Clinical, blood-processing and cell-culture laboratories need to separate large batches of liquid samples while keeping them cold. They work with capped 50 mL and 15 mL conical tubes, often both in one run, and sometimes with microplates. The layers must settle square to the tube's axis. The product is a refrigerated benchtop centrifuge with a swing-bucket rotor. It stands on a standard laboratory bench, often under a wall cupboard, and runs many times a day. One person loads it from above.

The lid must stay locked while the rotor turns, including when the power fails, and staff must then be able to release it by hand. Spilt sample and condensate must drain out. The chamber is wiped with 70% ethanol. Buckets and tube racks are autoclaved at 121 °C.

The maker is a laboratory-equipment firm with assembly, machining and sheet-metal shops. Its regular suppliers cover castings, forgings, plastic and rubber mouldings, extrusions, tube work, printed parts, electronics, coatings and catalogue units. Volume is 3,000 machines a year.

| Need | Target or limit |
|---|---|
| Acceleration at the tube tip | at least 3,800 × g |
| Tubes per run | at least 32 of 50 mL, or 60 of 15 mL |
| Microplate | ANSI/SLAS footprint, 127.8 × 85.5 mm |
| Bench depth, lid shut or open | 750 mm |
| Width | at most 800 mm |
| Height, lid shut / open | at most 420 / 950 mm |
| Mass with rotor | at most 125 kg |
| Hand force to close the lid | at most 70 N |
| Sample temperature at full speed, room at 25 °C | 4 °C |
| Supply | 230 V, at most 2,000 W |
| Refrigerant | global warming potential below 150 |
| Rotor burst | contained, to IEC 61010-2-020 |

---

**What the spin asks for**

Acceleration is speed squared times radius. With the tube tips at 192 mm and 4,500 rpm (471.2 rad/s), it is 471.2² × 0.192 / 9.807 = 4,347 × g, which leaves a margin over 3,800.

A loaded bucket weighs about 2 kg, with its centre of mass some 155 mm from the spindle. It pulls with 2 × 0.155 × 471² = 69 kN, so each of its two pivots is designed for 35 kN. Rotor and load have an inertia of roughly 0.3 kg·m² and store about 33 kJ. That energy shapes the cabinet as much as the cooling does.

**Where the compressor goes**

The chamber needs a 450 mm bore, and its guard measures 520 mm outside. The compressor is 160 mm across and 182 mm tall.
- Under the chamber, it would lift the bowl by about 90 mm. The closed height would go from 370 to about 460 mm, over the limit.
- Behind the chamber, guard, compressor and a 115 mm console add up to 795 mm, more than the bench.
- Beside the chamber, everything fits in a 720 mm cabinet.

The spindle therefore sits 68 mm right of the middle, with the refrigeration on the left. The electrics hang on the front wall.

**Rotor and buckets**

Four buckets of nine 50 mL tubes give 36 places; four of seventeen 15 mL tubes give 68. Each machine carries two racks of each kind, in opposite pairs.

The rotor cross has its eight 32 mm pivots in one piece with the arms. The bucket bears about 14 mm from the arm's face. A separate pin would have to carry 35 kN × 14 mm = 490 N·m there, about 600 MPa in the core of an M24 thread as soon as its seat opened. The solid pivot has an 8 mm root radius, and where that radius ends, 6 mm from the load, bending is only about 65 MPa.

The cross is forged in 17-4PH, milled, hardened, and ground in its cone. Buckets are forged in 7075-T6, milled for their grooves, anodised and matched by weight. Both forgings need draft, and stock on the fitting faces.

The shaft's cone centres the rotor, a cross pin carries the torque, and an M10 screw holds it down. A cap over the screw's flange makes the same screw jack the rotor off.

**Drive**

A 1.1 kW induction motor on an inverter drives the shaft directly. It stands on three rubber dampers, with three catch posts in case they tear. Its 194 mm flange passes the bowl's 200 mm hole, so the drive comes out upwards for service. A rubber boot closes that hole.

**Getting the heat out**

Air friction is estimated at 700 W, over about 0.215 m² of cooled wall: 3,260 W/m². The 1 mm stainless bowl costs only 0.2 K through its thickness, but it spreads heat badly along the wall. With coil turns 44 mm apart, bare steel would be about 50 K warmer midway between turns (q·L²/2kt, L = 22 mm). A 0.5 mm copper jacket soldered round the bowl brings this down to 4 or 5 K, so the jacket earns its place.

The coil is 8 mm copper tube. Foam is moulded round bowl, jacket and coil so that room air cannot reach the cold metal. The refrigerant is R290, which meets the warming limit. It is flammable, so the charge is kept small, about 75 g, and slots in the tray let leaked gas out.

**Holding a burst**

A rolled and welded steel cylinder surrounds the chamber. Its 5 mm wall weighs 17.5 kg. A 10 mm wall would add 18 kg and take a 109 kg machine past 125 kg. Four welded feet and eight M10 screws hold it to the 3 mm tray. Above the rotor lies a 3 mm steel lid plate.

**Lid and locks**

Two 300 N gas springs raise the lid to 70°. At the start of closing they act 68 mm from the hinge: 2 × 300 × 0.068 = 41 N·m. The lid's weight takes off about 11 N·m, which leaves 52 N at the front edge, 0.58 m away. Friction in the springs brings the hand force to an estimated 58 N.

A plain latch would make the user press the chamber seal down as well, and a magnetic lock would let go in a power cut. Instead, two headed strikers pass through the deck, and worm-geared claws draw them down the last few millimetres. The worms hold without power, and a key through each side of the cabinet turns that side's lock by hand. The lock switches act on the inverter's safe-torque-off input through the control board.

**Making the rest at 3,000 a year**

Tray, housing, walls, lid plate and brackets are laser-cut and bent, which asks for one thickness per piece and bend reliefs. Fascia, plinth, lid cover, lid disc and tube racks are injection moulded, with even walls and draft. The chamber seal, motor boot and deck grommets are moulded EPDM. The bowl is pressed from a round blank. Strikers are cold headed, and hinge pins turned from bar.

Motor, compressor, condenser, valve, gas springs, lock motors, inverter, screen, mains inlet and signs are bought.

**Order of assembly**

The front wall, with its locks and electrics, goes on the tray first, then the guard and rear wall. Compressor, condenser and fans follow. The foamed bowl drops into the guard, and the pipes are brazed. Dampers, posts and motor go down through the bowl, and the boot closes it. Housing, seal and lid come next. The lid cover waits until the strikers are set to their switches. Rotor, buckets and racks complete the machine.

**Check against the brief**

- Acceleration: met, 4,347 × g against 3,800.
- Layers square to the tube: met for the middle tubes. The pull leans by up to 14° at the tips of the outer ones (atan 48/192), and by more higher up the tube, as in any bucket of several tubes.
- Tubes: met with four racks of one kind, 36 or 68. The racks that the machine carries hold 18 and 34, so two more of each kind must come in the box; the model lacks them so far.
- Microplate: met for size. The 15 mL rack's deck leaves 128.5 × 86.3 mm. The largest plate, at +0.5 mm, has only 0.2 mm of play, so the mould must allow for shrinkage in the autoclave. The plate stands at 105 mm radius, where full speed gives 471² × 0.105 / 9.81 = 2,370 × g; whether a given plate bears that is to be tested.
- Bench depth: met for the machine itself. It is about 705 mm shut, with the drain hose, and under 730 mm with the lid leaning back. The mains plug and its cable need room behind the rear wall as well: about 68 mm is left, so the plug must be an angled one.
- Width: met, 726 mm over the screw heads, of 800.
- Height: met, 370 mm shut and about 856 mm open, of 420 and 950.
- Mass: open. The estimate is 109 kg, but thicker steel against a burst may use up the other 16 kg; to be weighed with it.
- Lid force: met on the 58 N estimate against 70 N, with room for springs 50 N too strong; to be measured.
- Sample at 4 °C: to be tested, since the 700 W is an estimate and the jacket's edges, farther from the coil, run warmer. First the drop from air to wall must be worked out, and the compressor's output at the coil temperature that it asks for.
- Supply: met, 1,650 W at 230 V against 2,000: compressor 400, fan 35, 24 V supply 50, and 1,165 for the inverter, held by its input limit.
- Refrigerant: met, R290's warming potential is about 3 against 150.
- Many runs a day: not shown. The fatigue life of cross and buckets must be worked out, and a limit on their runs set from it.
- Burst: not met yet, and to be tested once changed. No sum here proves guard, hinges or locks, and two pipe notches cut the guard's top edge within the buckets' height. Before release, the pipes must leave the guard below the buckets, which changes how the bowl is fitted, and guard, hinges and locks must be sized for the rotor's energy at the overspeed trip, which is above the 33 kJ of full speed, with about 16 kg left for thicker steel. The model below has neither change yet.
- Lock in a power cut and release by hand: met as the trade does it, with a tool and a warning. Nothing stops the key from being used while the rotor still coasts, so a yellow sign under each key hole, 60 × 40 mm, says to look through the lid's sight port and wait until the rotor stands still. With power on, the control board must wait for the inverter's standstill contact; its software is still to be proved.
- Draining: met. A plugged drain in the bowl's floor leads out through the rear wall; the floor is flat, so the last film has to be wiped up.
- Ethanol and autoclave: PTFE-coated stainless, EPDM, anodised aluminium and polypropylene are chosen for them; repeated cycles are to be tested, and so is ethanol on the ABS lid disc and the polycarbonate sight port, which may craze; if they do, polypropylene and PET must replace them.

I accept some weak spots. On its way out, a bucket passes the chamber seal at only about 8 mm. The overspeed guard is set for this one rotor and does not recognise others. That one cannot stay: the instructions allow this rotor only, and before release the maker must make sure that none of its other rotors fits this cone and cross pin. The lid has no handle, so the hand works on its edge. Tray, housing and rear wall are too large to tumble, so their edges depend on brushing.

design.py (build123d, millimetres) builds the pieces and their assembly, and ends with product, the parts list, where each made piece names the folder of its shop programs. Its other words: bodies: what moves as one, the first standing still; joins: how the copies of a body hold; joints: a tree, each at 0 in the pose drawn; stops: copies that meet at the end of a range; loops: pins that close a linkage; followers: pushed along until they touch; springs: their two ends; cables: drawn only; order: each copy with the way it comes from, and how far; show: about six seconds of the product at work; tube: a soft hose that may be pinched shut; bends: pressed aside as the other moves; in_place: wound, tied or threaded where it sits; yearly: how many are made in a year; spec: the ratings, loads, sizes and flows of such a product; turn: leaves its place by turning; fills: oil, gas, sand, potting or vacuum in a vessel, not drawn. Part 1 of 3:

FILE: design.py
"""Refrigerated benchtop centrifuge with a four-place swing-bucket rotor, lid open."""
from functools import cache
from itertools import combinations
from math import atan, cos, degrees, radians, sin, sqrt, tan

from build123d import *


# Cabinet
WIDTH, FRONT, REAR = 720, -300, 295
FOOT_H, RIM_Z, DECK_Z = 15, 43, 300
TRAY_T, SKIN_T, WALL_T = 3, 1.5, 2.5
FLOOR_Z, UNDER_DECK = FOOT_H + TRAY_T, DECK_Z - SKIN_T
SIDE, NEST_PLAY = WIDTH / 2 - TRAY_T, 0.4  # inside the tray's rim; play for bends and paint between rim, housing and walls
SKIN_X, WALL_X = SIDE - NEST_PLAY, SIDE - SKIN_T - 2 * NEST_PLAY
WALL_Y = -266  # inner face of the front wall
SEAM_Y = WALL_Y - WALL_T
WALL_Z, WALL_RETURN = FLOOR_Z + 3.5, 70  # lower edge and side flanges of the walls
RIM_SCREW_Z, RIM_SCREW_X, RIM_SCREW_Y = 33, (-328, 0, 328), (-212, 238)
FEET = [(x, y) for x in (-325, 325) for y in (-215, 255)]
VENT_L, VENT_W, VENT_PITCH = 85, 7, 14
SIDE_VENTS, REAR_VENTS = (-34, 164), (-140, 169)  # middles of the fields
INLET_AT, NETWORK_AT, NETWORK_SCREWS, NETWORK_TAB = (280, 90), (-275, 65), 32, (28, 48)  # mains inlet
LIP_H, LIP_SCREW_X, LIP_SCREW_Z = 24, 165, 285  # the deck's rear lip
M3, M4, M5, M6, M8, M10 = 3.4, 4.5, 5.5, 6.6, 9, 11  # clearance holes; large mouldings and what is set at assembly have a larger one
CLINCH = {3: 4.2, 4: 5.4, 5: 6.4}  # holes for self-clinching nuts

# Fascia; places on the console are (x, distance up its slope)
SHELL, DRAFT, CORNER_R, CONSOLE_R, SWEEP_R = 3.5, 1, 28, 14, 3
CONSOLE_TILT, CHIN_TILT, CREASE_X, CREASE_FLANK, NOSE_TOP = 25, 35, 305, 1.2, DECK_Z - 5
CONSOLE = Plane((0, FRONT - 2, DECK_Z - 2), x_dir=(1, 0, 0), z_dir=(0, -cos(radians(CONSOLE_TILT)), sin(radians(CONSOLE_TILT))))
SWEEP = [(-370, -11), (-276, -21), (-212, -32), (-164, -46), (-117, -71), (-72, -105), (-26, -139), (21, -165), (69, -182), (160, -193), (238, -184), (310, -161), (370, -131)]
BEZEL_X, BEZEL_TOP, BEZEL_SIDE, BEZEL_LOW, BEZEL_T = (17, 307), -17, -152, -184, 1
SCREEN_AT, SCREEN_W, SCREEN_H = (160, -92), 158, 96
BOSS_D, INSERT_D, INSERT_L = 11, 6, 8
FASCIA_BOSSES = [(-170, 280, 37.5), (200, 280, 37.5), (-300, 225, 28), (-300, 58, 28), (0, 58, 28), (300, 58, 28)]  # x, z, depth of the core
PLINTH_BOSSES = [(x, (FOOT_H + RIM_Z) / 2, 25) for x in (-260, 260)]

# Chamber; its pieces are drawn about the spindle, at their height in the product
AXIS_X, AXIS_Y = 68, 18
BOWL_R, BOWL_T, BOWL_Z, BOWL_TOP, BOWL_CORNER, BOWL_HOLE_R = 225, 1, 112, 304, 25, 100  # the motor comes out through the hole
SEAL_R, SEAL_Z, SEAL_LIP_R, SEAL_LIP_T, SEAL_SQUEEZE, SEAL_GRIP, DECK_HOLE_R = 236, 309, 227.5, 0.9, 1.5, 0.4, 229
GUARD_R, GUARD_T, FOAM_R, FOAM_Z = 255, 5, 254.5, 88
GUARD_FOOT_R, GUARD_FOOT_T, GUARD_SCREW_PITCH, GUARD_FOOT_ANGLES = 280, 10, 36, (48, 125, 228, 312)
PIPE_D, LINE_D, PIPE_WALL, PIPE_BEND, SOCKET_L, LAGGING_D = 8, 6, 0.8, 22, 8, 26
JACKET_R, JACKET_T, JACKET_Z = BOWL_R + BOWL_T + 0.15, 0.5, (138, 290)  # with a gap for the solder
COIL_R, COIL_Z, COIL_PITCH, COIL_TURNS, RISER_Y = JACKET_R + JACKET_T + 0.1 + PIPE_D / 2, 150, 44, 3, -70
PIPE_Z = COIL_Z + COIL_PITCH * COIL_TURNS
GUARD_NOTCHES = [(166.5, 7, PIPE_Z - 14, UNDER_DECK), (192.3, 7, PIPE_Z - 14, UNDER_DECK),
                 (266, 8, FLOOR_Z, 44), (166, 28, FLOOR_Z, 44), (88, 4, FLOOR_Z, 62)]  # from angle, span, z0, z1
DRAIN_AT, DRAIN_D, PROBE_AT, PROBE_D, BOWL_EARTH_AT = (0, 125), 10, (0, -125), 8, (0, -150)
DRAIN_Z, HOSE_D, HOSE_Z = 76, 14, 52

# Cooling bay
COMPRESSOR_AT, COMPRESSOR_FEET, STUB_Y, STUB_Z = (-235, 195), (100, 130), 35, 215
CONDENSER_AT, CONDENSER_L, CONDENSER_H, PORT_Y, PORT_Z = (-327, -55), 250, 222, 105, 250
VALVE_AT = (-222, AXIS_Y + RISER_Y, PIPE_Z)  # behind the electrics, over slots in the tray
VALVE_SEAT, DRIER_L = 12, 80
PHIAL_L, PHIAL_Y, STRAP_W, STRAP_T = 45, 93, 10, 0.5

# Drive
DAMPER_D, DAMPER_H, DAMPER_R, MOTOR_FLANGE_R, MOTOR_FLANGE_T = 30, 30, 82, 97, 4
CATCH_R, CATCH_H = 87, 40
MOTOR_FAN_X, MOTOR_FAN_W, MOTOR_FAN_H, MOTOR_FAN_PITCH = 150, 80, 25, 71.5
MOTOR_Z, NECK_R, NECK_Z = FLOOR_Z + DAMPER_H, 40, 139
BOOT_BEAD_W, BOOT_BEAD_H, BOOT_BARB = 6, 12, 3
CONE_R, CONE_Z, CONE_L, CONE_TAPER, DRIVE_PIN_D = 18, 172, 38, 0.18, 6
ROTOR_SCREW_L, ROTOR_THREAD_L, DRIVE_PIN_TOP = 35, 12, 14  # a hub that stands on the pin holds its screw clear of the thread

# Rotor; buckets, adapters and tubes are drawn about the pivot axis, with x outward
ROTOR_TURN = 29
PIVOT_R, PIVOT_Z, PIVOT_D, PIVOT_ROOT_R, PIVOT_TIP_R = 130, 213, 32, 8, 3  # 35 kN on each at top speed
ARM_W, ARM_ROOT_W, ARM_WAIST, ARM_H, ARM_L, FORK, HEAD_X = 13, 26, 80, 52, 177, 91, 156
ROTOR_TOP = PIVOT_Z + ARM_H / 2
HUB_R, CAP_R, CAP_T, CAP_BORE, CAP_SCREW_R, ROTOR_SEAT_D, HEAD_HOLE_D = 27, 29, 4, 16.5, 21, 21, 8
ROTOR_SEAT_Z = CONE_Z + CONE_L - ROTOR_THREAD_L + ROTOR_SCREW_L
HUB_SOCKET_L, DRIVE_SLOT_W, DRIVE_SLOT_L, FORGE_DRAFT = CONE_L + 3, DRIVE_PIN_D + 0.2, DRIVE_PIN_TOP + 1, 5
BUCKET_EAR, BUCKET_RIM, BUCKET_PARTING, BUCKET_BASE, SWING_R = 35, 25, 20, -74, 86.5
BUCKET_PLANS = [  # height, two corners of the octagon, corner radius: a stiff collar over a light cup
    (BUCKET_EAR + 1, (78.5, 27), (24, 80), 25), (BUCKET_PARTING, (80, 31), (29, 83), 25), (5, (79.7, 30.8), (28.8, 82.7), 25),
    (-24, (71.8, 26), (26, 73), 40), (BUCKET_BASE - 1, (70.8, 25.5), (28, 68), 40)]
POCKET_X, POCKET_Y, GROOVE_Y, GROOVE_PLAY, BUCKET_FLOAT = 69, 62, 67.5, 0.4, 0.3
PLATE_SEAT_W, PLATE_SEAT_L = 86.3, 128.5  # ANSI/SLAS microplate: between the 15 mL adapter's stops and its tabs
TIP_Z, WELL_T = PIVOT_R - 192, 2  # tube tips run at 192: 4,347 x g at 4,500 rpm
POCKET_Z, WELL_RING, TAB_R, SKIRT_H = TIP_Z - WELL_T, 48, PLATE_SEAT_L / 2 + 1.5, 30
TUBE_50 = dict(d=29.3, length=115, cone=15, cap_d=35, cap_h=13)  # 50 mL conical tube
TUBE_15 = dict(d=16.9, length=120, cone=22, cap_d=22, cap_h=11)  # 15 mL conical tube
WELLS_50 = [(0, 0), *[(r, a + k) for k in (0, 180) for r, a in ((47.5, -43.4), (50, 0), (47.5, 43.4), (43, 90))]]  # radius, angle; an oval, so that the caps clear the arms
WELLS_15 = [(0, 0), *[(25, 15 + 60 * k) for k in range(6)], *[(WELL_RING, 30 * k) for k in range(12) if k % 6]]

# Lid; its pieces are drawn shut
LID_OPEN, LID_Z, LID_T = 70, 313, 3
COVER_Z, COVER_TOP, COVER_REAR, COVER_R, CROWN_R, CROWN_Y, BLEND_R = 303, 370, 291.5, 26, 6000, 60, 20
LID_SCREWS = [(-323, -245, 34), (323, -245, 34), (-280, 252, 40), (280, 252, 40)]  # x, y, depth of the boss's core
DISC_R, DISC_T, RING_H, DISC_SCREW_R = 238, 2.5, 25, 165
LID_FOAM_R, LID_FOAM_T, DISC_BOSS_D, PORT_COLLAR_D = 190, 6, 9, 38
DISC_Z = LID_Z - LID_FOAM_T - DISC_T
PORT_RING_D, PORT_D, PANE_D, PANE_T, SIGHT_D, DISH_Z, DISH_R = 45, 32, 28, 2, 24, 366, 450
LEAF_T, KNUCKLE_D, HINGE_W, KNUCKLE_W, HINGE_X, HINGE_Z = 3, 10, 60, 28, 228, 311
HINGE_Y = REAR - WALL_T - LEAF_T - KNUCKLE_D / 2
HINGE_SCREW_X, HINGE_SCREW_Z, LEAF_W, STOP_L, STOP_LAG, KNUCKLE_PLAY = 28, 275, 90, 11, 3, 0.5
STRUT_X, STRUT_L, STRUT_STROKE, CLEVIS_L = 335, 365, 150, 24
STRUT_TOP_Y, SLOT_Y, SLOT_W, SLOT_L = 210, 206, 24, 56
BEAM_Y, BEAM_L, BEAM_W, BEAM_T = 229, 684, 25, 1.5

# Lid locks; places are from the striker's axis
STRIKER_X, STRIKER_Y, STRIKER_D, STRIKER_HEAD, BUSH_D = 290, -230, 6, 11, 16
CLAW_X, CLAW_T, CLAW_TURN, CLAW_CLEAR, SQUARE, SQUARE_PRESS = 36, 8, 55, 12, 5.5, 0.05
CLAW_R, CLAW_MOUTH, CLAW_BACK, STOP_PIN_R = CLAW_X + 11.5, 20, -45, 24  # angles are from the middle of the ramp
RAMP_X, RAMP_Y, RAMP_SLOPE = 25, -12.5, 12
FRONT_TOP, CLAW_SLOT, STRIKER_TOP = UNDER_DECK - 1.5, STRIKER_D + 1, 39
DRIVER_SLOT_W, DRIVER_SLOT_L = 1, 1.5
FLANGE_Z = FRONT_TOP - WALL_T
CLAW_Z = FLANGE_Z - 0.2 - CLAW_T
SHELF_Z = CLAW_Z - 12
GEAR_SCREWS = [(CLAW_X + x, y) for x in (-35, 13) for y in (-15, 15)]
SHELF_SCREW_X, SHELF_SCREW_Z, RELEASE_Z, RELEASE_D = (-12, 48), 260, SHELF_Z - 17.5, 10
SIGN_W, SIGN_H, SIGN_T = 60, 40, 0.5  # warning under each hole for the release key
SWITCH_PITCH, SWITCH_T, LEVER_HINGE, LEVER_LIFT = 9.5, 6.4, (-8.6, 7.6), 12.5
LEVER_PRESSED = (7, 8.7)  # midway between the switching point, 9.1, and the end of travel, 8.3

# Electrics on the front wall: (x, z), (width, height, depth)
INVERTER, RELAY, SUPPLY = ((-205, 150), (72, 120, 138)), ((-110, 150), (45, 46, 23)), ((245, 95), (99, 70, 30))
BOARD_AT, BOARD_W, BOARD_H, BOARD_T, BOARD_HOLES, STANDOFF_L = (275, 185), 120, 70, 1.6, (110, 60), 10
HEADERS = {"supply": (-38, -27, 2), "screen": (-27, -27, 4), "inverter": (-11, -27, 7), "relay": (13, -27, 3), "probe": (26, -27, 5),
           "right lock": (-38, 27, 6), "left lock": (-8, 27, 8), "sensors": (22, 27, 9)}  # pin 1 on the board, pins; no two plugs are alike
HEADER_PITCH, STRIP_PITCH, CABLE_HOLE_AT, CABLE_HOLE_D, EARTH_AT, DUCT_X = 2.5, 60, (170, 190), 22, (320, 215), 338
EARTH_TAG_Z = (0.7, 6.7, 7.5, 8.3, 9.1)  # the incoming earth lies on a toothed washer, under a nut of its own
GUTTER_AT, GUTTER_L, GUTTER_W, GUTTER_H, GUTTER_T, GUTTER_FALL = (300, 225.5), 96, 65, 10, 1.5, 3

# Two-pole rocker switch in the mains inlet; depths are from the rocker's pivot
ROCKER_Y, ROCKER_TILT, ROCKER_PIN_D, ROCKER_WELL, STEM_L = 14, 9, 2.5, 4.4, 10
POLE_PITCH, POLE_W, POLE_DEPTH, POLE_PLAY = 7, 5, 21, 0.4
BLADE_DEPTH, BLADE_TILT, BLADE_L, BLADE_T, BLADE_BEAD_D, CONTACT_X, CUP_RIM, CUP_PLAY = 17, 20, 14, 0.8, 1.2, 5, 0.4, 0.03
PLUNGER_D, PLUNGER_L, PLUNGER_TIP_R, PLUNGER_STROKE, ROCKER_SPRING_L, ROCKER_SPRING_WIRE = 3, 6.5, 1, 0.5, 8, 0.3  # the spring has 8 active coils
PLUNGER_REACH, CUP_Z = (BLADE_DEPTH * sin(radians(a)) / sin(radians(ROCKER_TILT + BLADE_TILT)) for a in (BLADE_TILT, ROCKER_TILT))  # the toggle's two arms

X, Y, Z = Vector(1, 0, 0), Vector(0, 1, 0), Vector(0, 0, 1)
CUT, KEEP = Mode.SUBTRACT, Mode.INTERSECT
SIDES = (-1, 1)


def polar(r, angle, z=0):
    return Vector(r * cos(radians(angle)), r * sin(radians(angle)), z)


def facing(at, way):
    """A place whose z axis points along way."""
    return Plane(at, x_dir=Y if way.X else X, z_dir=way).location


def spot(place, *point):
    return (place * Pos(*point)).position


def behind(places, depth):
    """The places on the far side of sheets of that depth, facing away."""
    return [p * facing((0, 0, -depth), -Z) for p in places]


# Places that pieces and their holes share
CHAMBER = Pos(AXIS_X, AXIS_Y)
ROTOR = CHAMBER * Rot(Z=ROTOR_TURN)
BUCKETS = [ROTOR * Rot(Z=90 * k) * Pos(PIVOT_R, 0, PIVOT_Z) for k in range(4)]
PIVOTS = [Rot(Z=90 * k) * facing((PIVOT_R, s * FORK, PIVOT_Z), Y * -s) for k in range(4) for s in SIDES]
CAP_HOLES = [polar(CAP_SCREW_R, a) for a in (45, 225)]
HEAD_HOLES = [polar(ARM_L - 12, 45 + 90 * k) for k in range(4)]
LID = Pos(0, HINGE_Y, HINGE_Z) * Rot(X=-LID_OPEN) * Pos(0, -HINGE_Y, -HINGE_Z)
HINGES = [Pos(s * HINGE_X, HINGE_Y, HINGE_Z) for s in SIDES]
STRUT_TOPS = [(LID * Pos(s * STRUT_X, STRUT_TOP_Y, LID_Z - CLEVIS_L)).position for s in SIDES]
STRUT_RISE = STRUT_TOPS[0].Z - FLOOR_Z - CLEVIS_L
STRUT_WAY = Vector(0, sqrt(STRUT_L**2 - STRUT_RISE**2), STRUT_RISE) / STRUT_L
STRUT_FEET = [top - STRUT_WAY * STRUT_L for top in STRUT_TOPS]
CLEVISES = [Pos(p.X, p.Y, FLOOR_Z) for p in STRUT_FEET] + [LID * facing((s * STRUT_X, STRUT_TOP_Y, LID_Z), -Z) for s in SIDES]
LOCKS = [Pos(s * STRIKER_X, STRIKER_Y) for s in SIDES]
CLAW = Pos(CLAW_X, 0) * Rot(Z=180 - CLAW_CLEAR - CLAW_MOUTH)
LID_SWITCH = Rot(Z=-25) * Pos(0, -STRIKER_HEAD / 2, SHELF_Z + WALL_T) * Pos(*LEVER_PRESSED).inverse()  # pressed across the hinges' end play
CLAW_SWITCH = Pos(CLAW_X, 0, FLANGE_Z) * Rot(Z=CLAW_TURN - CLAW_CLEAR) * Pos(-28.5, 0) * Rot(Y=180) * Pos(*LEVER_PRESSED).inverse()
LEVER = Pos(*LEVER_HINGE, SWITCH_T / 2) * Rot(Z=LEVER_LIFT)
SWITCHES = [lock * place for place in (LID_SWITCH, CLAW_SWITCH) for lock in LOCKS]
SWITCH_HOLES = [Pos(s * SWITCH_PITCH / 2, 0, SWITCH_T) for s in SIDES]
CLAW_STOPS = [lock * CLAW * Rot(Z=CLAW_BACK) * facing((STOP_PIN_R, -2, FLANGE_Z), -Z) for lock in LOCKS]
DAMPERS = [CHAMBER * Pos(polar(DAMPER_R, 90 + 120 * k, FLOOR_Z)) for k in range(3)]
COMPRESSOR, CONDENSER = Pos(*COMPRESSOR_AT, FLOOR_Z), Pos(*CONDENSER_AT, FLOOR_Z)
COMPRESSOR_HOLES, CONDENSER_HOLES = GridLocations(*COMPRESSOR_FEET, 2, 2).locations, GridLocations(0, 2 * PORT_Y, 1, 2).locations
PRESSURE_SWITCH = Pos(*CONDENSER_AT, PORT_Z - SOCKET_L)
CATCHES = PolarLocations(CATCH_R, 3, 5).locations
CATCH_POSTS = [CHAMBER * p * Pos(Z=FLOOR_Z) for p in CATCHES]
GUARD_FEET = [CHAMBER * Rot(Z=a) * Pos(GUARD_FOOT_R, 0, FLOOR_Z) for a in GUARD_FOOT_ANGLES]
GUARD_FOOT_HOLES, MOTOR_FAN_HOLES = GridLocations(0, GUARD_SCREW_PITCH, 1, 2).locations, GridLocations(MOTOR_FAN_PITCH, MOTOR_FAN_PITCH, 2, 2).locations
MOTOR_FAN, EARTH = CHAMBER * Pos(MOTOR_FAN_X, 0, FLOOR_Z), Pos(*EARTH_AT, FLOOR_Z)
DAMPER_SCREWS, POST_SCREWS, EARTH_SCREW = (behind(places, TRAY_T) for places in (DAMPERS, CATCH_POSTS, [EARTH]))
GUARD_SCREWS = behind([foot * p for foot in GUARD_FEET for p in GUARD_FOOT_HOLES], TRAY_T)
FAN_SCREWS = behind([MOTOR_FAN * p for p in MOTOR_FAN_HOLES], TRAY_T)
FLOOR_SCREWS = behind([*CLEVISES[:2], *[COMPRESSOR * p for p in COMPRESSOR_HOLES], *[CONDENSER * p for p in CONDENSER_HOLES]], TRAY_T)
DISC_HOLES = PolarLocations(DISC_SCREW_R, 4).locations
FRONT_SCREWS = [facing((x, SEAM_Y - TRAY_T, RIM_SCREW_Z), -Y) for x in RIM_SCREW_X]
REAR_SCREWS = [facing((x, REAR + TRAY_T, RIM_SCREW_Z), Y) for x in RIM_SCREW_X]
SIDE_SCREWS = [facing((s * WIDTH / 2, y, RIM_SCREW_Z), X * s) for y in RIM_SCREW_Y for s in SIDES]
LIP_SCREWS = [facing((s * LIP_SCREW_X, REAR + SKIN_T, LIP_SCREW_Z), Y) for s in SIDES]
HINGE_SCREWS = [facing((s * HINGE_X + k * HINGE_SCREW_X, REAR, HINGE_SCREW_Z), Y) for s in SIDES for k in SIDES]
SHELF_SCREWS = [facing((s * STRIKER_X + x, SEAM_Y, SHELF_SCREW_Z), -Y) for s in SIDES for x in SHELF_SCREW_X]
KEY_SIGNS = [facing((s * SKIN_X, STRIKER_Y, RELEASE_Z - (RELEASE_D + SIGN_H) / 2 - 5), X * s) for s in SIDES]
FASCIA_SCREWS = [facing((x, WALL_Y, z), Y) for x, z, _ in FASCIA_BOSSES]
PLINTH_SCREWS = [facing((x, WALL_Y, z), Y) for x, z, _ in PLINTH_BOSSES]
UNITS = [facing((x, WALL_Y, z), Y) for (x, z), _ in (INVERTER, RELAY, SUPPLY)]
UNIT_SCREWS = [p * Pos(0, s * (size[1] / 2 + 7), 2) for p, (_, size) in zip(UNITS, (INVERTER, RELAY, SUPPLY)) for s in SIDES]
BOARD = Plane((BOARD_AT[0], SEAM_Y + STANDOFF_L, BOARD_AT[1]), x_dir=-X, z_dir=Y).location
STANDOFFS = [BOARD * p * Pos(Z=-STANDOFF_L) for p in GridLocations(*BOARD_HOLES, 2, 2)]
INLET = Plane((INLET_AT[0], REAR, INLET_AT[1]), x_dir=-X, z_dir=Y).location
ROCKER = INLET * Pos(0, ROCKER_Y) * Rot(Y=-ROCKER_TILT)  # switched on
POLES = GridLocations(0, POLE_PITCH, 1, 2).locations
FULCRUMS = [p * Pos(0, ROCKER_Y, -BLADE_DEPTH) for p in POLES]
PLUNGERS, BLADES = [ROCKER * p * Pos(Z=-PLUNGER_REACH) for p in POLES], [INLET * p * Rot(Y=BLADE_TILT) for p in FULCRUMS]
NETWORK = facing((NETWORK_AT[0], REAR + TRAY_T, NETWORK_AT[1]), Y)
SOCKET_SCREWS = [NETWORK * Pos(0, s * NETWORK_SCREWS / 2, 1.5) for s in SIDES]
SCREEN = CONSOLE.location * Pos(*SCREEN_AT)
DRAIN, DRAIN_OUTLET = CHAMBER * Pos(*DRAIN_AT, BOWL_Z), facing((AXIS_X, REAR, HOSE_Z), Y)
EARTH_TABS = [facing((SKIN_X - SKIN_T, 160, 70), -X), facing((EARTH_AT[0], REAR - WALL_T, 70), -Y), CHAMBER * facing((*BOWL_EARTH_AT, BOWL_Z - BOWL_T), -Z)]
DUCTS = [Pos(DUCT_X, 160, FLOOR_Z), Pos(DUCT_X, -70, FLOOR_Z), Pos(AXIS_X, -221, FLOOR_Z), Plane((AXIS_X, WALL_Y, 222), x_dir=Z, z_dir=Y).location]

# Corner points of the refrigerant lines
COIL_IN = [(VALVE_AT[0] + VALVE_SEAT - AXIS_X, RISER_Y, PIPE_Z), (-COIL_R, RISER_Y, PIPE_Z), (-COIL_R, RISER_Y, COIL_Z), (-COIL_R, 0, COIL_Z)]
OUTLET_Y, SUCTION_X, SUCTION_Y = 45, COMPRESSOR_AT[0] - AXIS_X, COMPRESSOR_AT[1] - STUB_Y - AXIS_Y
COIL_OUT = [(-COIL_R, 0, PIPE_Z), (-COIL_R, OUTLET_Y, PIPE_Z), (SUCTION_X, OUTLET_Y, PIPE_Z), (SUCTION_X, SUCTION_Y, PIPE_Z), (SUCTION_X, SUCTION_Y, STUB_Z - SOCKET_L)]
PHIAL = facing((SUCTION_X + PIPE_D, PHIAL_Y, PIPE_Z), Y)  # the expansion valve's phial lies along the suction line
PHIAL_TAIL, VALVE_TAIL = PHIAL * facing((0, PIPE_D / 2, 2 - PHIAL_L / 2), Y), facing((0, 13, -12), Y)  # ends of its capillary
CAPILLARY = [spot(CHAMBER * PHIAL_TAIL, 0, y, z) for y, z in ((60, 30), (16, 34), (0, 18))]
LOOP_DOWN, LOOP_UP, LOOP_Z = (-312, 135), (-268, 95), 205  # takes up the compressor's shake; rings at 122 Hz, between its harmonics
HOT_LINE = [*[(COMPRESSOR_AT[0], COMPRESSOR_AT[1] + STUB_Y, z) for z in (STUB_Z - SOCKET_L, PIPE_Z)],
            (*LOOP_DOWN, PIPE_Z), (*LOOP_DOWN, LOOP_Z), (*LOOP_UP, LOOP_Z), (*LOOP_UP, PIPE_Z),
            *[(CONDENSER_AT[0], CONDENSER_AT[1] + PORT_Y, z) for z in (PIPE_Z, PORT_Z - SOCKET_L)]]
LIQUID_LINE = [*[(CONDENSER_AT[0], CONDENSER_AT[1] - PORT_Y, z) for z in (PORT_Z - SOCKET_L, PIPE_Z)],
               *[(VALVE_AT[0], VALVE_AT[1] - VALVE_SEAT - DRIER_L + y, PIPE_Z) for y in (-32, SOCKET_L)]]


# Features that several pieces use

def block(x0, x1, y0, y1, z0, z1, mode=Mode.ADD):
    with Locations((x0, y0, z0)):
        Box(x1 - x0, y1 - y0, z1 - z0, align=Align.MIN, mode=mode)


def rod(d, z0, z1, at=((0, 0),), mode=Mode.ADD):
    with Locations(*at), Locations((0, 0, (z0 + z1) / 2)):
        Cylinder(d / 2, z1 - z0, mode=mode)


def bore(d, z0, z1, at=((0, 0),)):
    rod(d, z0, z1, at, CUT)


def outline(*corners):
    """A face through corners (u, v) or (u, v, radius)."""
    with BuildSketch() as sketch:
        with BuildLine():
            Polyline([c[:2] for c in corners], close=True)
        make_face()
        for u, v, radius in (c for c in corners if len(c) == 3):
            fillet(sketch.vertices().sort_by_distance((u, v))[0], radius)
    return sketch.sketch


def turned(*corners):
    """A solid of revolution about z through corners (r, z) or (r, z, radius)."""
    with BuildPart() as solid:
        with BuildSketch(Plane.XZ):
            add(outline(*corners))
        revolve()
    return solid.part


def ring(outer, inner, z0, z1):
    return turned((inner / 2, z0), (outer / 2, z0), (outer / 2, z1), (inner / 2, z1))


def hexagon(across, z0, z1):
    with BuildPart() as prism:
        with BuildSketch(Plane.XY.offset(z0)):
            RegularPolygon(across / 2, 6, major_radius=False)
        extrude(amount=z1 - z0)
    return prism.part


def flange(corner, out, up, width, height, t):
    """A square bend of inside radius t with its leg; corner is the middle of the outer corner line."""
    with BuildPart() as leg:
        with BuildSketch(Plane(corner, x_dir=out, z_dir=out.cross(up))):
            with Locations((-2 * t, 2 * t)):
                Circle(2 * t)
                Circle(t, mode=CUT)
                Rectangle(2 * t, 2 * t, align=(Align.MIN, Align.MAX), mode=KEEP)
            with Locations((0, 2 * t)):
                Rectangle(t, height - 2 * t, align=(Align.MAX, Align.MIN))
        extrude(amount=width / 2, both=True)
    return leg.part


def boss(depth):
    """A drafted boss from z = 0 up, cored for a heat-set insert."""
    r = INSERT_D / 2
    return turned((r, 0), (BOSS_D / 2, 0), (BOSS_D / 2 + 0.6, 60), (0, 60), (0, depth), (r - 0.01 * depth, depth), (r, INSERT_L))


def pipe(path, d, wall=PIPE_WALL):
    """A tube along the path; without a wall, the room that it takes."""
    with BuildPart() as tube:
        with BuildSketch(Plane(path @ 0, z_dir=path % 0)):
            Circle(d / 2)
            if wall:
                Circle(d / 2 - wall, mode=CUT)
        sweep(path=path)
    return tube.part


def bent(corners):
    with BuildLine() as path:
        FilletPolyline(corners, radius=PIPE_BEND)
    return path.wire()


# Cabinet

def make_tray():
    y0, y1, height = SEAM_Y - TRAY_T, REAR + TRAY_T, RIM_Z - FOOT_H
    half = WIDTH / 2 - 2 * TRAY_T
    with BuildPart() as tray:
        block(-half, half, y0 + 2 * TRAY_T, y1 - 2 * TRAY_T, FOOT_H, FLOOR_Z)
        for s, y in zip(SIDES, (y0, y1)):
            add(flange((s * WIDTH / 2, (y0 + y1) / 2, FOOT_H), X * s, Z, y1 - y0 - 4 * TRAY_T, height, TRAY_T))
            add(flange((0, y, FOOT_H), Y * s, Z, 2 * half, height, TRAY_T))
        with BuildSketch(Plane(NETWORK)) as tab:
            Rectangle(*NETWORK_TAB)
            fillet(tab.vertices().group_by(Axis.Y)[0], 3)
            RectangleRounded(17, 21, 1, mode=CUT)
        extrude(amount=-TRAY_T)
        bore(CLINCH[3], -5, 0, SOCKET_SCREWS)
        bore(M5, -6, 0, FRONT_SCREWS + REAR_SCREWS + SIDE_SCREWS)
        bore(M6, -6, 0, PLINTH_SCREWS)
        for d, screws in ((M4, FAN_SCREWS), (M6, FLOOR_SCREWS + EARTH_SCREW), (M8, DAMPER_SCREWS), (M10, GUARD_SCREWS + POST_SCREWS)):
            bore(d, -TRAY_T, 0, screws)
        bore(M8, FOOT_H, FLOOR_Z, FEET)
        with BuildSketch():  # the motor's cooling air comes in, and water or leaked gas leaves the cooling bay
            with Locations((AXIS_X + MOTOR_FAN_X, AXIS_Y), (VALVE_AT[0] - 10, VALVE_AT[1])), GridLocations(0, VENT_W + TRAY_T, 1, 7):
                SlotOverall(60, VENT_W)
        extrude(amount=FLOOR_Z, mode=CUT)
    return tray.part


def make_housing():
    y0, lip = SEAM_Y + 0.5, HINGE_X - (LEAF_W + 3) / 2
    with BuildPart() as housing:
        block(2 * SKIN_T - SKIN_X, SKIN_X - 2 * SKIN_T, y0, REAR, UNDER_DECK, DECK_Z)
        for s in SIDES:
            add(flange((s * SKIN_X, (y0 + REAR) / 2, DECK_Z), X * s, -Z, REAR - y0, DECK_Z - WALL_Z, SKIN_T))
        with BuildSketch(Plane.XY.offset(DECK_Z)):
            with Locations(CHAMBER):
                Circle(DECK_HOLE_R)
            with Locations(LOCKS):
                Circle(BUSH_D / 2)
            with Locations([(s * STRUT_X, SLOT_Y) for s in SIDES]):
                RectangleRounded(SLOT_W, SLOT_L, 7)
            with Locations([(s * HINGE_X, REAR) for s in SIDES]):
                RectangleRounded(LEAF_W + 3, 2 * (WALL_T + LEAF_T + 3), 1)
        extrude(amount=-SKIN_T, mode=CUT)
        block(-lip, lip, REAR - SKIN_T, REAR, UNDER_DECK, DECK_Z, CUT)
        add(flange((0, REAR + SKIN_T, DECK_Z), Y, -Z, 2 * lip, LIP_H, SKIN_T))  # holds the rear wall against the gas springs
        with BuildSketch(Plane.YZ):
            with Locations(SIDE_VENTS), GridLocations(VENT_L + 6, VENT_PITCH, 3, 15):  # air comes in at the left and leaves at the rear
                SlotOverall(VENT_L, VENT_W)
        extrude(amount=-SIDE, mode=CUT)
        with BuildSketch(Plane.YZ), Locations((STRIKER_Y, RELEASE_Z)):  # way in for the release key
            Circle(RELEASE_D / 2)
        extrude(amount=SIDE, both=True, mode=CUT)
        bore(M6, -6, 0, SIDE_SCREWS + LIP_SCREWS)
    return housing.part


def wall(y, inward, return_top):
    """An upright wall whose outer face is at y, with a flange inside each side of the housing."""
    with BuildPart() as panel:
        block(2 * WALL_T - WALL_X, WALL_X - 2 * WALL_T, *sorted((y, y + inward * WALL_T)), WALL_Z, UNDER_DECK)
        for s in SIDES:
            add(flange((s * WALL_X, y, (WALL_Z + return_top) / 2), X * s, Y * inward, return_top - WALL_Z, WALL_RETURN, WALL_T))
    return panel.part


def make_rear_wall():
    with BuildPart() as rear:
        add(wall(REAR, -1, UNDER_DECK - 3))
        block(LEAF_W / 2 - HINGE_X, HINGE_X - LEAF_W / 2, REAR - WALL_T, REAR, UNDER_DECK - 2, UNDER_DECK, CUT)  # clears the lip's bend
        with BuildSketch(Plane.XZ.offset(-REAR)):
            with Locations(REAR_VENTS), GridLocations(VENT_L + 20, VENT_PITCH, 3, 11):
                SlotOverall(VENT_L, VENT_W)
            with Locations(INLET_AT):
                RectangleRounded(35, 55, 2)
            with Locations((NETWORK_AT[0], 0)):
                RectangleRounded(NETWORK_TAB[0] + 3, 2 * NETWORK_AT[1] + NETWORK_TAB[1] + 3, 4)
        extrude(amount=WALL_T, mode=CUT)
        bore(M6, -WALL_T, 0, HINGE_SCREWS)
        bore(HOSE_D + 0.2, -WALL_T, 0, [DRAIN_OUTLET])
        bore(CLINCH[5], -8, 0, REAR_SCREWS + SIDE_SCREWS[2:] + LIP_SCREWS)
    return rear.part


def make_front_wall():  # carries the locks and the electrics; its side flanges keep the lid switches on the strikers
    with BuildPart() as front:
        add(wall(SEAM_Y, 1, SHELF_Z))
        block(-SIDE, SIDE, SEAM_Y, WALL_Y, FRONT_TOP - 2 * WALL_T, UNDER_DECK, CUT)
        add(flange((0, SEAM_Y, FRONT_TOP), Z, Y, 2 * (WALL_X - 2 * WALL_T), 90, WALL_T))
        bore(2 * (GUARD_R + GUARD_T + 10), FLANGE_Z, UNDER_DECK, [CHAMBER])  # room for the guard to give
        bore(BUSH_D + 3, FLANGE_Z, UNDER_DECK, LOCKS)
        bore(RELEASE_D + 2, -SIDE, SIDE, [facing((0, STRIKER_Y, RELEASE_Z), X)])
        bore(CABLE_HOLE_D, -WALL_T, 0, [facing((CABLE_HOLE_AT[0], WALL_Y, CABLE_HOLE_AT[1]), Y)])
        bore(M6, -WALL_T, 0, FASCIA_SCREWS + PLINTH_SCREWS + SHELF_SCREWS)
        bore(CLINCH[3], 0, WALL_T, STANDOFFS)
        bore(CLINCH[5], -8, 0, FRONT_SCREWS + SIDE_SCREWS[:2])
        bore(CLINCH[4], -5, 0, UNIT_SCREWS)
        bore(4, -WALL_T, 0, CLAW_STOPS)
        bore(2, -10, 0, [switch * hole for switch in SWITCHES[2:] for hole in SWITCH_HOLES])
    return front.part


def nose(half, z0, z1, inset, back=SEAM_Y, draft=DRAFT):
    """The upright front with its round corners, drafted toward the front."""
    slope, y = tan(radians(draft)), FRONT + inset
    lean, end = (back - y) * slope, back + inset
    with BuildPart() as body:
        with BuildSketch(Plane.YZ):
            add(outline((end, z0 + inset), (end, z1 - inset), (y, z1 - inset - lean), (y, z0 + inset + lean)))
        extrude(amount=WIDTH, both=True)
        with BuildSketch():
            w, r = half - inset, CORNER_R - inset
            add(outline((w, end), (-w, end), (lean - w, y, r), (w - lean, y, r)))
        extrude(amount=DECK_Z, mode=KEEP)
        if inset:  # inside corners of half the wall
            fillet([e for k in (0, -1) for e in body.faces().sort_by(Axis.Z)[k].edges() if e.center().Y < end - 1], inset / 2)
    return body.part


@cache
def fascia_body(inset):
    """The fascia as a solid, inset from its outer faces: the nose with its two creases, and the console that sweeps out of it."""
    face, w, end = CONSOLE.offset(-inset), SIDE - inset, SEAM_Y + inset
    lean, chin = 150 * tan(radians(DRAFT)), Y.rotate(Axis.X, -CHIN_TILT)
    with BuildPart() as console:
        with BuildSketch(Plane.XY.offset(RIM_Z)):
            add(outline((w, end), (-w, end), (lean - w, end - 150), (w - lean, end - 150)))
        extrude(amount=DECK_Z - RIM_Z + 10)
        split(bisect_by=face, keep=Keep.BOTTOM)
        slope = console.faces().filter_by(face)[0]
        fillet([slope.edges().sort_by(Axis.X)[k] for k in (0, -1)], CONSOLE_R - inset)
        with BuildSketch(face.moved(Location(-chin * 10))):
            with BuildLine():
                edge = Spline([(x, v + inset) for x, v in SWEEP])
                Polyline(edge @ 1, (SWEEP[-1][0], 60), (SWEEP[0][0], 60), edge @ 0)
            make_face()
        extrude(amount=200, dir=chin, mode=KEEP)
        split(bisect_by=Plane.XY.offset(RIM_Z + 5))
        fillet(console.faces().filter_by(GeomType.EXTRUSION).edges().filter_by(lambda e: e.center().Y < end - 1), inset / 2 or SWEEP_R)
    with BuildPart() as creases:  # they end under the console's blend
        with BuildSketch(), Locations([(s * CREASE_X, FRONT) for s in SIDES]):
            Rectangle(CREASE_FLANK, CREASE_FLANK, rotation=45)
        extrude(amount=NOSE_TOP)
        add(Pos(Z=-SHELL / 2) * console.part, mode=CUT)
    with BuildPart() as body:
        parts = console.part, nose(SIDE - 1, RIM_Z + 0.5, NOSE_TOP, inset)
        add(parts)
        if not inset:
            fillet(new_edges(*parts, combined=body.part).filter_by(lambda e: e.center().Y < end - 1), SHELL / 2)
            add(creases.part, mode=CUT)
        split(bisect_by=Plane((0, SEAM_Y, DECK_Z - inset), z_dir=Z.rotate(Axis.X, 2 * DRAFT)), keep=Keep.BOTTOM)
        if inset:
            fillet(body.faces().sort_by(Axis.Z)[-1].edges().filter_by(lambda e: e.center().Y < end - 1), inset / 2)
    return body.part


def make_fascia():
    with BuildPart() as room:
        add(fascia_body(SHELL))
        for x, z, depth in FASCIA_BOSSES:
            add(facing((x, SEAM_Y, z), -Y) * boss(depth), mode=CUT)
    with BuildPart() as fascia:
        add(fascia_body(0))
        add(room.part, mode=CUT)
        with BuildSketch(Plane(SCREEN)):
            RectangleRounded(SCREEN_W + 4, SCREEN_H + 6, 2)
        extrude(amount=10, dir=Y, both=True, mode=CUT)
    return fascia.part


def plinth_body(inset):
    return nose(WIDTH / 2, FOOT_H, RIM_Z, inset, WALL_Y, 0.5)


def rim_relief():
    """Plan of the plinth's rear edge, which steps forward round the tray's rim; the steps lean 5 degrees for the mould."""
    y = SEAM_Y - TRAY_T
    x = SIDE - (WALL_Y - y) * tan(radians(5))
    return outline((SIDE, WALL_Y), (-SIDE, WALL_Y), (-x, y), (x, y))


def make_plinth():
    with BuildPart() as room:
        add(plinth_body(2.5))
        for x, z, depth in PLINTH_BOSSES:
            add(facing((x, SEAM_Y - TRAY_T, z), -Y) * boss(depth), mode=CUT)
    with BuildPart() as plinth:
        add(plinth_body(0))
        add(room.part, mode=CUT)
        with BuildSketch():
            add(rim_relief())
        extrude(amount=RIM_Z, mode=CUT)
    return plinth.part


def make_bezel():
    left, right = BEZEL_X
    with BuildPart() as bezel:
        with BuildSketch() as plan:
            with BuildLine():
                Polyline((right, BEZEL_SIDE), (right, BEZEL_TOP), (left, BEZEL_TOP), (left, BEZEL_SIDE))
                ThreePointArc((left, BEZEL_SIDE), ((left + right) / 2, BEZEL_LOW), (right, BEZEL_SIDE))
            make_face()
            fillet(plan.vertices(), 2)
            with Locations(SCREEN_AT):
                RectangleRounded(SCREEN_W + 0.6, SCREEN_H + 0.6, 0.5, mode=CUT)
        extrude(amount=BEZEL_T)
    return bezel.part


def make_deck_bush():
    r = BUSH_D / 2
    return turned((6.5, -3.5), (r, -3.5), (r + 0.8, -2.2), (r + 0.8, -SKIN_T), (r, -SKIN_T), (r, 0), (11, 0), (11, 2, 1.5), (7.5, 2), (6.5, 1))


def make_strut_grommet():
    with BuildPart() as grommet:
        for z0, z1, lip in ((-3.5, -SKIN_T, 0.8), (-SKIN_T, 0, 0), (0, 2, 3)):
            with BuildSketch(Plane.XY.offset(z0)):
                RectangleRounded(SLOT_W + 2 * lip, SLOT_L + 2 * lip, 7 + lip)
                RectangleRounded(SLOT_W - 3, SLOT_L - 3, 5.5, mode=CUT)
            extrude(amount=z1 - z0)
        fillet(grommet.faces().sort_by(Axis.Z)[-1].outer_wire().edges(), 1.5)
    return grommet.part


# Chamber and cooling

def make_bowl():
    r, z = BOWL_R + BOWL_T, BOWL_Z - BOWL_T
    with BuildPart() as bowl:
        add(turned((BOWL_HOLE_R, z), (r, z, BOWL_CORNER + BOWL_T), (r, BOWL_TOP), (BOWL_R, BOWL_TOP), (BOWL_R, BOWL_Z, BOWL_CORNER), (BOWL_HOLE_R, BOWL_Z)))
        bore(DRAIN_D + 0.1, z, BOWL_Z, [DRAIN_AT])
        bore(PROBE_D + 0.2, z, BOWL_Z, [PROBE_AT])
    return bowl.part


def make_chamber_seal():
    """Pushed over the bowl's rim; its leg is squeezed between bowl and deck and catches under the deck. The lid disc folds its slanted lip down, with about 30 N."""
    r, lip = BOWL_R, LID_Z - DISC_T + SEAL_SQUEEZE
    wall, hole, barb = r + BOWL_T - SEAL_GRIP, DECK_HOLE_R + SEAL_GRIP, DECK_HOLE_R + 1.2
    leg = [(wall, BOWL_TOP), (wall, UNDER_DECK - 4), (hole - 1, UNDER_DECK - 4), (barb, UNDER_DECK - 1), (barb, UNDER_DECK), (hole, UNDER_DECK), (hole, DECK_Z)]
    return turned((r - 3, 270), (r, 270), (r, BOWL_TOP), *leg, (SEAL_R, DECK_Z), (SEAL_R, SEAL_Z - 1, 4), (SEAL_LIP_R, SEAL_Z - 1),
                  (SEAL_LIP_R, SEAL_Z - 0.2), (r + 9.3, lip - SEAL_LIP_T), (r + 9, lip), (r - 2.5, SEAL_Z, 4), (r - 3, 297), (r - 5.5, 295), (r - 5.5, 274))


def make_motor_boot():  # buttons into the bowl's hole; its bead holds it there against the rotor's suction
    r, z = BOWL_HOLE_R + SEAL_GRIP, BOWL_Z
    bead, foot, barb = r - BOOT_BEAD_W, z - BOOT_BEAD_H, r + BOOT_BARB
    groove = [(bead, foot), (r - 1, foot), (barb, z - 3), (barb, z - BOWL_T), (r, z - BOWL_T), (r, z)]
    return turned((NECK_R, 129.5), (57, 129.5), (bead, z + 1.5), *groove, (r + 9, z), (r + 9, z + 2.5),
                  (r - 2, z + 2.5), (57.5, 132), (NECK_R + 2.5, 132), (NECK_R + 2.5, NECK_Z), (NECK_R, NECK_Z))


def make_guard():
    with BuildPart() as guard:
        add(ring(2 * (GUARD_R + GUARD_T), 2 * GUARD_R, FLOOR_Z, UNDER_DECK))
        for start, span, z0, z1 in GUARD_NOTCHES:  # for the two pipes, the cables, the motor's cooling air and the drain hose
            with BuildSketch(Plane.XZ.rotated((0, 0, start))):
                add(outline((GUARD_R - 1, z0), (GUARD_R + 9, z0), (GUARD_R + 9, z1), (GUARD_R - 1, z1)))
            revolve(revolution_arc=span, mode=CUT)
    return guard.part


def make_guard_foot():
    with BuildPart() as foot:
        with BuildSketch():
            add(outline((-30, -33), (15, -33, 8), (15, 33, 8), (-30, 33)))
            with Locations((-GUARD_FOOT_R, 0)):
                Circle(GUARD_R + GUARD_T, mode=CUT)
            with Locations(GUARD_FOOT_HOLES):
                Circle(5, mode=CUT)
        extrude(amount=GUARD_FOOT_T)
    return foot.part


def foam_blank():
    hole, skirt, z = BOWL_HOLE_R + 4, FOAM_R - 20, BOWL_Z - BOWL_T
    with BuildPart() as foam:
        add(turned((hole, FOAM_Z), (skirt, FOAM_Z), (skirt, FLOOR_Z), (FOAM_R, FLOOR_Z), (FOAM_R, UNDER_DECK), (skirt, UNDER_DECK),
                   (skirt, UNDER_DECK - 5), (BOWL_R + BOWL_T, UNDER_DECK - 5), (BOWL_R + BOWL_T, z, BOWL_CORNER + BOWL_T), (hole, z)))
        block(-18, 18, -GUARD_R, 0, FLOOR_Z, 44, CUT)  # cables
        block(-GUARD_R, 0, -62, 62, FLOOR_Z, 44, CUT)  # the motor's cooling air
        block(-9, 9, 0, GUARD_R, FLOOR_Z, 62, CUT)  # drain hose
        bore(DRAIN_D + 4, FOAM_Z, z, [DRAIN_AT, PROBE_AT, BOWL_EARTH_AT])
    return foam.part


def wrapped_coil():
    """Jacket and coil under their foil wrap, and the two pipe ends."""
    ends = [pipe(bent(corners), PIPE_D + 0.8, 0) for corners in (COIL_IN, COIL_OUT)]
    with BuildPart() as coil:
        rod(2 * COIL_R + PIPE_D + 2, *JACKET_Z)
        add(ends)
    return coil.part


def make_insulation():  # foamed round bowl, jacket and coil, so that no room air reaches them
    with BuildPart() as foam:
        add(foam_blank())
        add(wrapped_coil(), mode=CUT)
    return foam.part


def make_jacket():  # copper, sprung round the bowl at its open seam; carries the rotor's 700 W of air friction to the coil
    return ring(2 * (JACKET_R + JACKET_T), 2 * JACKET_R, *JACKET_Z)

def coil_path():
    """Down from the valve, round the bowl in rising half turns, and across to the compressor."""
    with BuildLine() as path:
        FilletPolyline(COIL_IN, radius=PIPE_BEND)
        for k in range(2 * COIL_TURNS):
            TangentArc([polar(-COIL_R, 180 * n, COIL_Z + n * COIL_PITCH / 2) for n in (k, k + 1)], tangent=Y * (-1) ** k)
        FilletPolyline(COIL_OUT, radius=PIPE_BEND)
    return path.wire()


def make_evaporator():
    return pipe(coil_path(), PIPE_D)


def make_hot_line():
    return pipe(bent(HOT_LINE), LINE_D)


def make_liquid_line():
    return pipe(bent(LIQUID_LINE), LINE_D)


def make_drain():
    return ring(DRAIN_D, DRAIN_D - 2, DRAIN_Z, BOWL_Z)


# Rotor

def cross_plan(*lug):
    """Four tapered arms on the diagonals, each ending in a head whose two faces carry the pivots; lug: corners of the stock for a pivot."""
    half = ARM_W / 2
    head = [((x + y) / sqrt(2), (x - y) / sqrt(2), r) for x, y, r in (*lug, (HEAD_X, FORK, 1))]
    side = [(ARM_WAIST, half, 100), (FORK * sqrt(2) + half, half, 12), *head, (ARM_L, HEAD_X * sqrt(2) - ARM_L, 4)]
    arm = [(ARM_ROOT_W / 2, -ARM_ROOT_W / 2, 50), *[(u, -v, r) for u, v, r in side], *side[::-1]]
    corners = [(Vector(u, v).rotate(Axis.Z, 45 + 90 * k), r) for k in range(4) for u, v, r in arm]
    return outline(*[(p.X, p.Y, r) for p, r in corners])


def rotor_hub(end):
    heights = end, ROTOR_TOP - ARM_H
    return turned(*[(0, z) for z in heights[::-1]], *[(HUB_R + (z - CONE_Z) * tan(radians(FORGE_DRAFT)), z) for z in heights])


def make_rotor_cross():
    top, r, length = CONE_Z + HUB_SOCKET_L, PIVOT_D / 2, FORK - GROOVE_Y - BUCKET_FLOAT
    root = r + PIVOT_ROOT_R + 0.5
    pivot = turned((0, -1), (root, -1), (root, 0), (r, 0, PIVOT_ROOT_R), (r, length, PIVOT_TIP_R), (0, length))
    with BuildPart() as cross:
        with BuildSketch(Plane.XY.offset(PIVOT_Z)):
            add(cross_plan())
        extrude(amount=ARM_H / 2, both=True)
        with Locations(PIVOTS):
            add(pivot)
        add(rotor_hub(CONE_Z))
        add(turned((0, CONE_Z), (CONE_R, CONE_Z), (CONE_R - CONE_TAPER * (top - CONE_Z), top), (0, top)), mode=CUT)
        bore(M10, top, ROTOR_TOP)
        bore(ROTOR_SEAT_D, ROTOR_SEAT_Z, ROTOR_TOP)
        block(-CAP_R, CAP_R, -DRIVE_SLOT_W / 2, DRIVE_SLOT_W / 2, CONE_Z, CONE_Z + DRIVE_SLOT_L, CUT)  # takes the shaft's drive pin
        bore(3, ROTOR_TOP - 9, ROTOR_TOP, CAP_HOLES)
        bore(HEAD_HOLE_D, CONE_Z, ROTOR_TOP, HEAD_HOLES)
    return cross.part


def make_hub_cap():
    """Traps the rotor screw's flange, so that unscrewing jacks the hub off its cone."""
    with BuildPart() as cap:
        add(turned((CAP_BORE / 2, 0), (CAP_R, 0), (CAP_R, CAP_T - 1), (CAP_R - 1, CAP_T), (CAP_BORE / 2, CAP_T)))
        with Locations([p + Z * CAP_T for p in CAP_HOLES]):
            CounterSinkHole(M3 / 2, 3.36, counter_sink_angle=90)
    return cap.part


def octagon(quarter, radius):
    """A rounded octagon from its two corners in the first quadrant."""
    half = [*quarter, *[(-x, y) for x, y in quarter[::-1]]]
    return outline(*[(s * x, s * y, radius) for s in (1, -1) for x, y in half])


def pocket_plan(inset):
    return octagon([(POCKET_X - inset, 25 - 0.4 * inset), (32 - 0.4 * inset, POCKET_Y - inset)], 40 - inset)


@cache
def pocket(inset):
    """The room in a bucket, inset from its walls."""
    with BuildPart() as room:
        with BuildSketch(Plane.XY.offset(BUCKET_RIM)):
            add(pocket_plan(inset))
        extrude(amount=POCKET_Z - BUCKET_RIM, taper=DRAFT)
        fillet(room.faces().sort_by(Axis.Z)[0].edges(), 15 - inset)
        Cylinder(SWING_R - 3.3 - inset / 4, 200, rotation=(90, 0, 90), mode=KEEP)
    return room.part


@cache
def bucket_forging():
    ear_y, above = POCKET_Y + 2, BUCKET_EAR + 5
    with BuildPart() as bucket:
        for z, *quarter, radius in BUCKET_PLANS:
            with BuildSketch(Plane.XY.offset(z)):
                add(octagon(quarter, radius))
        loft(ruled=True)
        add(turned((0, BUCKET_BASE), (56, BUCKET_BASE, 22), (101, -16), (101, above), (0, above)), mode=KEEP)
        Cylinder(SWING_R, 200, rotation=(90, 0, 90), mode=KEEP)  # clears the bowl as it swings
        with BuildSketch(Plane.YZ):  # the rim is left standing only in an ear over each groove
            add(outline((-ear_y - 1, above), (-ear_y, BUCKET_RIM), (ear_y, BUCKET_RIM), (ear_y + 1, above)))
        extrude(amount=100, both=True, mode=CUT)
        with BuildSketch(Plane.XZ):
            ear = [(14, BUCKET_EAR, 15), (30, BUCKET_RIM, 15), (90, BUCKET_RIM), (90, above)]
            add(outline(*[(s * x, *rest) for s in SIDES for x, *rest in ear[::s]]))
        extrude(amount=100, both=True, mode=CUT)
        add(pocket(0), mode=CUT)
    return bucket.part


def make_bucket():
    with BuildPart() as groove:  # open below; its round end hangs on the pivot
        with BuildSketch(Plane.XZ.offset(GROOVE_Y)):
            SlotCenterPoint((0, -50), (0, -GROOVE_PLAY / 2), PIVOT_D + GROOVE_PLAY)
        extrude(amount=20)
        fillet(groove.faces().sort_by(Axis.Y)[-1].edges(), PIVOT_TIP_R)
    with BuildPart() as bucket:
        add(bucket_forging())
        with PolarLocations(0, 2):
            add(groove.part, mode=CUT)
    return bucket.part


def well(tube, bores, foot_r):
    """The sleeve round a tube, and the room in it. The cone stands on a foot under the tip, and on the wall, which runs on to the floor."""
    r, mouth = (d / 2 for d in bores)
    shoulder = TIP_Z + tube["cone"] * (r - 2) / (tube["d"] / 2 - 2)
    top = mouth + WELL_T - 0.1
    base = top - (BUCKET_RIM - POCKET_Z) * tan(radians(0.5))
    core = base - WELL_T
    core_z = TIP_Z + tube["cone"] * (core - 5.5) / (tube["d"] / 2 - 2)
    hollow = [(foot_r, POCKET_Z), (core - 1.5, core_z), (core - 0.2, core_z), (core, POCKET_Z)]
    return (turned((0, POCKET_Z), *hollow, (base, POCKET_Z), (top, BUCKET_RIM), (0, BUCKET_RIM)),
            turned((0, TIP_Z), (2, TIP_Z), (r, shoulder), (mouth, BUCKET_RIM - 0.7), (mouth + 0.7, BUCKET_RIM), (0, BUCKET_RIM)))


def adapter(tube, wells, bores, foot_r, web_w, tab_angle, tab_w):
    """A deck with a skirt, wells that stand on the bucket's floor, and two lifting tabs."""
    places = [polar(*w) for w in wells]
    sleeve, room = well(tube, bores, foot_r)
    with BuildPart() as sleeves:
        with Locations(places):
            add(sleeve)
        for a, b in combinations(places, 2):
            if (b - a).length < bores[1] + 3 * WELL_T:  # room for the mould's steel between close neighbours
                with BuildSketch(Plane((a + b) / 2 + Z * POCKET_Z, x_dir=b - a, z_dir=Z)):
                    Rectangle(3.7, 16)
                extrude(amount=BUCKET_RIM - POCKET_Z, taper=0.5, mode=CUT)
        add(pocket(0.4), mode=KEEP)
    with BuildPart() as hollow:
        with BuildSketch(Plane.XY.offset(BUCKET_RIM - SKIRT_H)):
            add(pocket_plan(2.4))
        extrude(amount=SKIRT_H - WELL_T, taper=0.5)
        with BuildSketch(Plane.XY.offset(BUCKET_RIM)), Locations([Rot(Z=a) * Pos(r + bores[0] / 2 + 9, 0) for r, a in wells if r > 40]):
            Rectangle(20, web_w)  # ties the skirt to an outer well
        extrude(amount=-SKIRT_H, taper=0.5, mode=CUT)
    with BuildPart() as rack:
        with BuildSketch(Plane.XY.offset(BUCKET_RIM)):
            add(pocket_plan(0.6))
        extrude(amount=-SKIRT_H, taper=DRAFT)
        add(hollow.part, mode=CUT)
        add(sleeves.part)
        with Locations(places):
            add(room, mode=CUT)
        with BuildSketch(Plane.XY.offset(BUCKET_RIM)), PolarLocations(TAB_R, 2, tab_angle):
            RectangleRounded(3, tab_w, 1)
        extrude(amount=20, taper=DRAFT)
    return rack.part


def make_adapter_50():  # holes for 50 mL conical tubes; 2.9 kN on each well at top speed
    return adapter(TUBE_50, WELLS_50, bores=(30.3, 30.9), foot_r=7.5, web_w=15, tab_angle=22, tab_w=14)


def make_adapter_15():  # holes for 15 mL conical tubes; 1.2 kN
    with BuildPart() as rack:
        add(adapter(TUBE_15, WELLS_15, bores=(17.2, 17.65), foot_r=4.5, web_w=2, tab_angle=0, tab_w=26))
        with BuildSketch(Plane.XY.offset(BUCKET_RIM)), GridLocations(80, PLATE_SEAT_W + 2, 2, 2):  # stops for a microplate
            RectangleRounded(8, 2, 0.8)
        extrude(amount=4, taper=DRAFT)
        chamfer(rack.faces().filter_by(Plane.XY).group_by(Axis.Z)[-2].edges(), 0.6)
    return rack.part


# Lid

def make_lid_plate():
    y0, y1, half, r = FRONT + 13, COVER_REAR - 5.5, SIDE - 7, COVER_R - 4
    with BuildPart() as plate:
        with BuildSketch(Plane.XY.offset(LID_Z)):
            with Locations((0, (y0 + y1) / 2)):
                RectangleRounded(2 * half, y1 - y0, r)
                with GridLocations(2 * half, 0, 2, 1):
                    Rectangle(4 * LID_T, y1 - y0 - 2 * r, mode=CUT)
            with Locations([(s * HINGE_X, y1) for s in SIDES]):
                RectangleRounded(HINGE_W + 14, 22, 2, mode=CUT)
            with Locations(CHAMBER):
                Circle(PORT_D / 2, mode=CUT)
                with Locations(DISC_HOLES):
                    Circle(CLINCH[4] / 2, mode=CUT)
            with Locations([p[:2] for p in LID_SCREWS]):
                Circle(M6 / 2, mode=CUT)
            with Locations([(s * STRUT_X, STRUT_TOP_Y) for s in SIDES]):
                Circle(M6 / 2, mode=CUT)
            with Locations(LOCKS):  # the strikers are set in the shut claws
                Circle(M8 / 2, mode=CUT)
        extrude(amount=LID_T)
        for s in SIDES:  # keep it flat against the gas springs
            add(flange((s * half, (y0 + y1) / 2, LID_Z), X * s, Z, y1 - y0 - 2 * (r + 4), 19, LID_T))
    return plate.part
